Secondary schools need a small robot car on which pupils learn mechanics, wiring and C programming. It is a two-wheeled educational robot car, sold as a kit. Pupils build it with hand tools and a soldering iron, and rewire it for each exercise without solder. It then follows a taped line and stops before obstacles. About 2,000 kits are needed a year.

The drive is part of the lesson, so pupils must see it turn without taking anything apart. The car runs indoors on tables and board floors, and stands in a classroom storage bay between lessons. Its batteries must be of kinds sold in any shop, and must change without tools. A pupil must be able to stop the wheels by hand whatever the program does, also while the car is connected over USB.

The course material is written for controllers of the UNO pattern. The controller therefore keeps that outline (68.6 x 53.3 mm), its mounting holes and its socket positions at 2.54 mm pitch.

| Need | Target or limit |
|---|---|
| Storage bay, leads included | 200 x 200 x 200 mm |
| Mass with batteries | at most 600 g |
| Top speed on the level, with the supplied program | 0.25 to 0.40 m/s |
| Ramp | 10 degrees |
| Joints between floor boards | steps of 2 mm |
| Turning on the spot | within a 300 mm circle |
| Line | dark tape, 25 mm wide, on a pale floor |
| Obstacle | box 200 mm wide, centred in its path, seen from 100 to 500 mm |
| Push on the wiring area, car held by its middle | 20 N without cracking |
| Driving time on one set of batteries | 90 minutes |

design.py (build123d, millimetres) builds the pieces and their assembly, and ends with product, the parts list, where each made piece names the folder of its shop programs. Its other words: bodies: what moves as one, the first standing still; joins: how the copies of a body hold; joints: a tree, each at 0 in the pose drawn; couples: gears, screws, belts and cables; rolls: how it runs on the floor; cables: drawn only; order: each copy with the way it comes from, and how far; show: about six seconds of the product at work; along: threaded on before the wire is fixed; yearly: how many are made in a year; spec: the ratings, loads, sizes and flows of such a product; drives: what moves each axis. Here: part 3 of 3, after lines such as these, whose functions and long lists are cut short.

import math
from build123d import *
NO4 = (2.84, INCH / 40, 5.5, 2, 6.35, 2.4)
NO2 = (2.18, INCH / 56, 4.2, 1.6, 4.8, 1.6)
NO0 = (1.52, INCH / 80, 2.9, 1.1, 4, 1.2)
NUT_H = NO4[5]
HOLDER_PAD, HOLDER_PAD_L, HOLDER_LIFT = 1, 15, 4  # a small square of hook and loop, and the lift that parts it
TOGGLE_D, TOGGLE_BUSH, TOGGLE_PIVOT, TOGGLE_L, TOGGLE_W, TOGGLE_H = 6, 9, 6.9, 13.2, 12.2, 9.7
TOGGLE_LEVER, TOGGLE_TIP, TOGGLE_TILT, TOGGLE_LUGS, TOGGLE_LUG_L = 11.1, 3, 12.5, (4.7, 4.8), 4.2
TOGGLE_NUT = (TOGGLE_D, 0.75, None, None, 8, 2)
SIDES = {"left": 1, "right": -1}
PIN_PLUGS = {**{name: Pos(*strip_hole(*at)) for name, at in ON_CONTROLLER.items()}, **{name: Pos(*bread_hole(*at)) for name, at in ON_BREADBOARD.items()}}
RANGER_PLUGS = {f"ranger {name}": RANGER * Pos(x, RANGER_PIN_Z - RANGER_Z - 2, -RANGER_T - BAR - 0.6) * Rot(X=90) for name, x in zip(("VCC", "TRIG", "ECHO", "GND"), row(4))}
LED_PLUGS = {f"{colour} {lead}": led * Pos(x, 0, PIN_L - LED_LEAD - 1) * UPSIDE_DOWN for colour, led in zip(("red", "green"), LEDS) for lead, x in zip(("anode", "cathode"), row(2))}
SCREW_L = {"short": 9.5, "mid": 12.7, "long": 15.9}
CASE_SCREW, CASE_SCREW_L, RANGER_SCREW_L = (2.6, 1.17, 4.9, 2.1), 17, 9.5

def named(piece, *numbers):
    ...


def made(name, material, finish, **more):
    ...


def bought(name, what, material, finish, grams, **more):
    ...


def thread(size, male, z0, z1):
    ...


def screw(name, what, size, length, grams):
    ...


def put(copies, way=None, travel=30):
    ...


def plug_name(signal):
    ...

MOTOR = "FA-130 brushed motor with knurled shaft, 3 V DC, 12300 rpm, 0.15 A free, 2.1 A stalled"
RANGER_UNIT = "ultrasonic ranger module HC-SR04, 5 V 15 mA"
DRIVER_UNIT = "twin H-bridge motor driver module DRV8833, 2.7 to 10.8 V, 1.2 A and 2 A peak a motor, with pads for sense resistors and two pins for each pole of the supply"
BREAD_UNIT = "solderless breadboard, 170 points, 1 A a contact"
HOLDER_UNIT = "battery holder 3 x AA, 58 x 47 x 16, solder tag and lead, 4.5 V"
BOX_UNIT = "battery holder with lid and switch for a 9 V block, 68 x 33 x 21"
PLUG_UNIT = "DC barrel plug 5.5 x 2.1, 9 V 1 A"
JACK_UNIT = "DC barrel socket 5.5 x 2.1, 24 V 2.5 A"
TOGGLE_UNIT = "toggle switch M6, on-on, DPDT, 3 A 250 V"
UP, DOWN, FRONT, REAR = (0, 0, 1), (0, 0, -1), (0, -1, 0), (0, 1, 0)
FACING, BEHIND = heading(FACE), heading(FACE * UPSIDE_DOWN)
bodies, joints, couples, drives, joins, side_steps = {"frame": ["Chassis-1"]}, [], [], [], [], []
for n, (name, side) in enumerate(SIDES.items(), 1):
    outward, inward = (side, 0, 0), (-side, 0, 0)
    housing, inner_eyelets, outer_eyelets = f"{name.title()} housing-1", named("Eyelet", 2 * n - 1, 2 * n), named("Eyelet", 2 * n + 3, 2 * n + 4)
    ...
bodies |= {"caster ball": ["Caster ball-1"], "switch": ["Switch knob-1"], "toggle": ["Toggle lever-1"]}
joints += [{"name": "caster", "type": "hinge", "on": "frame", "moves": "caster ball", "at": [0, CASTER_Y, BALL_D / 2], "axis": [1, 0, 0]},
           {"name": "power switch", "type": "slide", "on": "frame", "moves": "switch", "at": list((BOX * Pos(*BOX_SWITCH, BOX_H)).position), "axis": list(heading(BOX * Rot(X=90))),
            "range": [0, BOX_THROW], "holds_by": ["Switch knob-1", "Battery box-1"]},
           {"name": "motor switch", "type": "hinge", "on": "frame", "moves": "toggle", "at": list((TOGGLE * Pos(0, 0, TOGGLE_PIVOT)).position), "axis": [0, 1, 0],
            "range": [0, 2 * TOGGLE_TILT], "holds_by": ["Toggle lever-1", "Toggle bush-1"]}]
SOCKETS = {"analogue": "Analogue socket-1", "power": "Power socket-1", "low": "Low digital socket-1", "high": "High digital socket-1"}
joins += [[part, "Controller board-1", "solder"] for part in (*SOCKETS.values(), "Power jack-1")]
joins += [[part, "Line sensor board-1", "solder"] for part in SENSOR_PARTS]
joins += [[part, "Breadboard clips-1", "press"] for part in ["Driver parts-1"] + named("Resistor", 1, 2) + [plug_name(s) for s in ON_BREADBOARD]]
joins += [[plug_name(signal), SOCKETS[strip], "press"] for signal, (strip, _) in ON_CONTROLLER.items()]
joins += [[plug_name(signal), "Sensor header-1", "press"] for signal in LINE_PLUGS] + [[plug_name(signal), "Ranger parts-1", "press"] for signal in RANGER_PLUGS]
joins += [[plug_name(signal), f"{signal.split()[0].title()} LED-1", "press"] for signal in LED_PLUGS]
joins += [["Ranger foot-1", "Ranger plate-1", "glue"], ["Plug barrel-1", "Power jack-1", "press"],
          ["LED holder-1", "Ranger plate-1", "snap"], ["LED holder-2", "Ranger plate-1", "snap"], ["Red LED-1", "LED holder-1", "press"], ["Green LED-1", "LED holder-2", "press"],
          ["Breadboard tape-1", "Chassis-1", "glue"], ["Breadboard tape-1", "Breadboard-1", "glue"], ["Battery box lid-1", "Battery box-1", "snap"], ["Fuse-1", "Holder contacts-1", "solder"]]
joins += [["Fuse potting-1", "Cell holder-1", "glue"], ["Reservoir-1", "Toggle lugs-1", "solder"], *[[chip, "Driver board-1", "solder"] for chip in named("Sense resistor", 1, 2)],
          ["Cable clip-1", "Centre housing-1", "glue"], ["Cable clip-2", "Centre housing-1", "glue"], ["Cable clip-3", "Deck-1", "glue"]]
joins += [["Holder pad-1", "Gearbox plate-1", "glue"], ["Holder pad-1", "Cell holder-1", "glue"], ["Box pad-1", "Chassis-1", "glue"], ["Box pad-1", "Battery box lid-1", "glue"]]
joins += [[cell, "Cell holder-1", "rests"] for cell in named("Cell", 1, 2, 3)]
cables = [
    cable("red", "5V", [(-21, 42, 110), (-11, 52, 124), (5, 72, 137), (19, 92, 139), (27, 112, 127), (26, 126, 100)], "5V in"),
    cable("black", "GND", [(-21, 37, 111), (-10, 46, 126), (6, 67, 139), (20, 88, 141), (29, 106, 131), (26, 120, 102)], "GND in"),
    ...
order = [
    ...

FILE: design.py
    put("@line sensor", DOWN), put(named("Short screw", 7, 8), DOWN),
    {"group": "caster", "steps": [put("Caster cover-1"), put("Caster ball-1", UP), put("Caster cup-1", UP)]}, put("@caster", DOWN), put(named("Short screw", 9, 10), DOWN),
    *[step for n, (name, side) in enumerate(SIDES.items(), 1) for step in (
        {"group": f"{name} wheel", "steps": [put(f"Rim-{n}"), put(f"Tyre-{n}", (side, 0, 0))]}, put(f"@{name} wheel", (side, 0, 0), 45))],
    put(["Holder pad-1", "Breadboard tape-1", "Box pad-1"], UP), put(["Breadboard-1", "Breadboard clips-1"], UP),
    put(named("Post", 1, 2, 3, 4), UP), {"group": "deck", "steps": [put("Deck-1"), put("Cable clip-3", DOWN, 15)]}, put("@deck", UP),
    put(named("Short screw", 1, 2, 3, 4), UP), put(named("Board spacer", 1, 2, 3, 4), UP),
    {"group": "controller", "steps": [put("Controller board-1"), *[put(part, UP, 20) for part in (*SOCKETS.values(), ["Power jack-1", "Jack contacts-1"])]]},
    put("@controller", UP), put(named("Board screw", 1, 2, 3, 4), UP),
    {"group": "bracket", "steps": [
        put("Ranger plate-1"), put("Ranger foot-1", BEHIND), put(named("LED holder", 1, 2), FACING), put(["Red LED-1", "Green LED-1"], BEHIND),
        {"group": "ranger", "steps": [put(["Ranger board-1", "Ranger cans-1", "Ranger parts-1"]), *[put(plug_name(s), DOWN, 15) for s in RANGER_PLUGS]]},
        put("@ranger", BEHIND), put(named("Ranger screw", 1, 2, 3, 4), FACING), put(named("Ranger nut", 1, 2, 3, 4), BEHIND), *[put(plug_name(s), BEHIND, 15) for s in LED_PLUGS]]},
    put("Ranger spacer-1", UP), put("@bracket", UP, 60), put("Mid screw-3", UP, 60), put("Nut-7", DOWN),
    {"group": "driver", "steps": [put(["Driver board-1", "Driver parts-1"]), put(named("Sense resistor", 1, 2), DOWN, 15)]}, put("@driver", UP), put(named("Resistor", 1, 2), UP),
    # The batteries go in last and come out first: the holder is lifted off its pad and slides out under the board screws, on the slack of its leads; the box lifts off its pad
    {"group": "AA pack", "steps": [put(["Cell holder-1", "Holder contacts-1"]), put("Fuse-1", REAR, 10), {"put": ["Fuse potting-1"], "in_place": "poured"},
                                   *[put(cell, UP) for cell in named("Cell", 1, 2, 3)]]},
    {"put": ["@AA pack"], "path": [[0, 0, HOLDER_LIFT], [0, -100, 0]]},
    {"group": "9 V box", "steps": [put(["Battery box-1", "Switch knob-1"]), put("Block battery-1", DOWN), put("Battery box lid-1", DOWN)]}, put("@9 V box", UP),
    *[put(plug_name(signal), UP) for signal in PIN_PLUGS], put(["Plug barrel-1", "Plug grip-1"], REAR, 20),
]

product = {
    "name": "Two-wheeled educational robot car",
    "yearly": 2000,
    "pieces": {
        **made("Chassis", "acrylic", "black plastic"), **made("Gearbox plate", "acrylic", "clear"), **made("Deck", "acrylic", "clear"),
        **made("Ranger plate", "acrylic", "clear"), **made("Ranger foot", "acrylic", "clear"), **made("Ranger spacer", "acrylic", "clear"),
        **made("Post", "PA6", "#f1efe6 plastic"),
        **made("Centre housing", "ABS", "#5c5b52 plastic"), **made("Left housing", "ABS", "#5c5b52 plastic"), **made("Right housing", "ABS", "#5c5b52 plastic"),
        **made("Motor retainer", "ABS", "#5c5b52 plastic", flexible=True),
        **made("Pinion", "acetal (POM)", "#b667cf plastic"), **made("Crown gear", "acetal (POM)", "#f3c613 plastic"), **made("Step gear", "acetal (POM)", "#3a3fc4 plastic"),
        **made("Final gear", "acetal (POM)", "#f3c613 plastic"), **made("Countershaft sleeve", "acetal (POM)", "#f3c613 plastic"),
        **made("Hex shaft", "free-cutting steel 11SMnPb30", "nickel"), **made("Countershaft", "free-cutting steel 11SMnPb30", "nickel"),
        **made("Shaft spacer", "free-cutting steel 11SMnPb30", "nickel"), **made("Hub", "brass C360", "brass"),
        **made("Rim", "ABS", "white plastic"), **made("Tyre", "rubber NR", "black rubber"),
        **made("Caster cup", "acetal (POM)", "black plastic"), **made("Caster cover", "acetal (POM)", "black plastic"),
        **made("Controller board", "FR4", "#1f7a45 plastic"), **made("Line sensor board", "FR4", "black plastic"),
        **screw("Short screw", "pan head screw 4-40 x 3/8 in, cross recess", NO4, SCREW_L["short"], 0.65),
        **screw("Mid screw", "pan head screw 4-40 x 1/2 in, cross recess", NO4, SCREW_L["mid"], 0.78),
        **screw("Long screw", "pan head screw 4-40 x 5/8 in, cross recess", NO4, SCREW_L["long"], 0.9),
        **screw("Board screw", "pan head screw 2-56 x 3/8 in, cross recess", NO2, SCREW_L["short"], 0.35),
        **screw("Ranger screw", "pan head screw 0-80 x 3/8 in, cross recess", NO0, RANGER_SCREW_L, 0.15),
        **bought("Nut", "hexagon nut 4-40", "steel", "nickel", 0.5, threads=[thread(NO4, False, 0, NUT_H)]),
        **bought("Ranger nut", "hexagon nut 0-80", "steel", "nickel", 0.11, threads=[thread(NO0, False, 0, NO0[5])]),
        "Gearbox screw": {"bought": "TAPPING 2.6x17", "finish": "zinc steel"}, "Set screw": {"bought": "ISO4026 M3x3", "finish": "zinc steel"},
        "Caster ball": {"bought": "BALL 15", "finish": "chrome"},
        **bought("Eyelet", "flanged brass eyelet 4.1 x 3.4", "brass", "brass", 0.13),
        **bought("Board spacer", "round spacer 2.4 x 4.2 x 1.6, nylon", "nylon", "#f1efe6 plastic", 0.02),
        **bought("Motor", MOTOR, "steel", "zinc steel", 16.3), **bought("Motor shaft", MOTOR, "steel", "steel", 0.7),
        **bought("Line head", "reflective optical sensor ITR20001", "polycarbonate", "black plastic", 0.3),
        **bought("Line lamp", "LED 3 mm red, 2 V 10 mA", "epoxy", "#f0281a plastic", 0.1),
        **bought("Trimmer", "cermet trimmer 3362, 10 kohm", "pbt", "#1479d6 plastic", 0.4),
        **bought("Sensor header", "pin header 1x5, 2.54 mm pitch, right angle", "pbt and brass", "black plastic", 0.4),
        **bought("Driver board", DRIVER_UNIT, "FR4", "#1f7a45 plastic", 0.9), **bought("Driver parts", DRIVER_UNIT, "plastic and brass", "black plastic", 1.1),
        **bought("Analogue socket", "socket strip 1x6, 2.54 mm pitch", "pbt and bronze", "black plastic", 0.5),
        **bought("Power socket", "socket strip 1x8, 2.54 mm pitch", "pbt and bronze", "black plastic", 0.7),
        **bought("Low digital socket", "socket strip 1x8, 2.54 mm pitch", "pbt and bronze", "black plastic", 0.7),
        **bought("High digital socket", "socket strip 1x10, 2.54 mm pitch", "pbt and bronze", "black plastic", 0.9),
        **bought("Power jack", JACK_UNIT, "pbt and brass", "black plastic", 1.5), **bought("Jack contacts", JACK_UNIT, "brass", "brass", 0.2),
        **bought("Sense resistor", "chip resistor 1206, 0.2 ohm, 0.5 W", "ceramic", "black plastic", 0.01),
        **bought("Toggle bush", TOGGLE_UNIT, "brass", "nickel", 1.8, threads=[thread(TOGGLE_NUT, True, 0.5, TOGGLE_BUSH)]),
        **bought("Toggle case", TOGGLE_UNIT, "thermoset plastic", "black plastic", 1.9), **bought("Toggle lever", TOGGLE_UNIT, "brass", "chrome", 0.9),
        **bought("Toggle lugs", TOGGLE_UNIT, "brass", "tinned", 0.36),
        **bought("Toggle nut", "thin panel nut M6x0.75, hexagon 8, 2 thick, brass", "brass", "nickel", 0.45, threads=[thread(TOGGLE_NUT, False, 0, TOGGLE_NUT[5])]),
        **bought("Reservoir", "electrolytic capacitor 470 uF 10 V, radial, 6.3 x 11, leads formed to 5 mm", "aluminium can", "black plastic", 0.5),
        **bought("Cable clip", "self-adhesive cable clip 10 x 10, on foam tape", "nylon", "black plastic", 0.25),
        **bought("Plug barrel", PLUG_UNIT, "brass", "nickel", 1.5), **bought("Plug grip", PLUG_UNIT, "pvc", "black plastic", 2.5),
        **bought("Pin plug", "jumper wire plug, male, 2.54 mm, 3 A", "brass pin in a plastic shell", "black plastic", 0.2),
        **bought("Socket plug", "jumper wire plug, female, 2.54 mm, 3 A", "brass contact in a plastic shell", "black plastic", 0.2),
        **bought("Breadboard", BREAD_UNIT, "ABS", "white plastic", 8.5), **bought("Breadboard clips", BREAD_UNIT, "phosphor bronze", "nickel", 5),
        **bought("Breadboard tape", "double-sided foam tape 46 x 34 x 1", "foam", "white plastic", 0.2),
        **bought("Holder pad", "self-adhesive hook-and-loop pad 15 x 15, low profile", "nylon", "black plastic", 0.15),
        **bought("Box pad", "self-adhesive hook-and-loop pad 20 x 34", "nylon", "black plastic", 0.4),
        **bought("Resistor", "metal film resistor 330 ohm, 0.25 W", "ceramic, tinned copper", "#3b8fd6 paint", 0.2),
        **bought("Cell holder", HOLDER_UNIT, "ABS", "black plastic", 9.5), **bought("Holder contacts", HOLDER_UNIT, "spring steel, nickel plated", "nickel", 2, flexible=True),
        "Cell": {"bought": "CELL AA", "finish": "#26221f paint", "grams": 23},
        **bought("Fuse", "resettable fuse, radial, 30 V, 1.6 A hold, 3.2 A trip", "epoxy, tinned copper", "#d9a520 plastic", 0.4),
        **bought("Fuse potting", "two-part epoxy staking compound, 0.5 ml", "epoxy", "black plastic", 0.5),
        **bought("Battery box", BOX_UNIT, "ABS", "#2b2b2e plastic", 11), **bought("Battery box lid", BOX_UNIT, "ABS", "#2b2b2e plastic", 4.5),
        **bought("Switch knob", BOX_UNIT, "ABS", "black plastic", 0.1),
        **bought("Block battery", "alkaline block battery PP3, 9 V 550 mAh", "steel case with cells", "dark grey paint", 46),
        **bought("Ranger board", RANGER_UNIT, "FR4", "#1c66b0 plastic", 2.5), **bought("Ranger cans", RANGER_UNIT, "aluminium", "aluminium", 4.5),
        **bought("Ranger parts", RANGER_UNIT, "plastic and brass", "#262626 plastic", 1.5),
        **bought("LED holder", "LED panel clip 5 mm, for a 6.5 hole", "nylon", "black plastic", 0.1),
        **bought("Red LED", "LED 5 mm red, 2 V 20 mA", "epoxy", "#f5222a plastic", 0.3), **bought("Green LED", "LED 5 mm green, 2.2 V 20 mA", "epoxy", "#19e05a plastic", 0.3),
    },
    "bodies": bodies, "joins": joins, "joints": joints, "couples": couples, "drives": drives,
    "rolls": {"along": [0, -1, 0], "wheels": [["left wheel", "Tyre-1"], ["right wheel", "Tyre-2"], ["caster", "Caster ball-1"]]},
    "cables": cables, "order": order,
    "show": [{"light": True, "seconds": 0.5}, {"move": {"roll": 260}, "seconds": 3}, {"move": {"roll": 0}, "seconds": 2.5},
             {"move": {"motor switch": 2 * TOGGLE_TILT}, "seconds": 0.4}],
    "spec": {"grams": 450, "volts": 9},
}
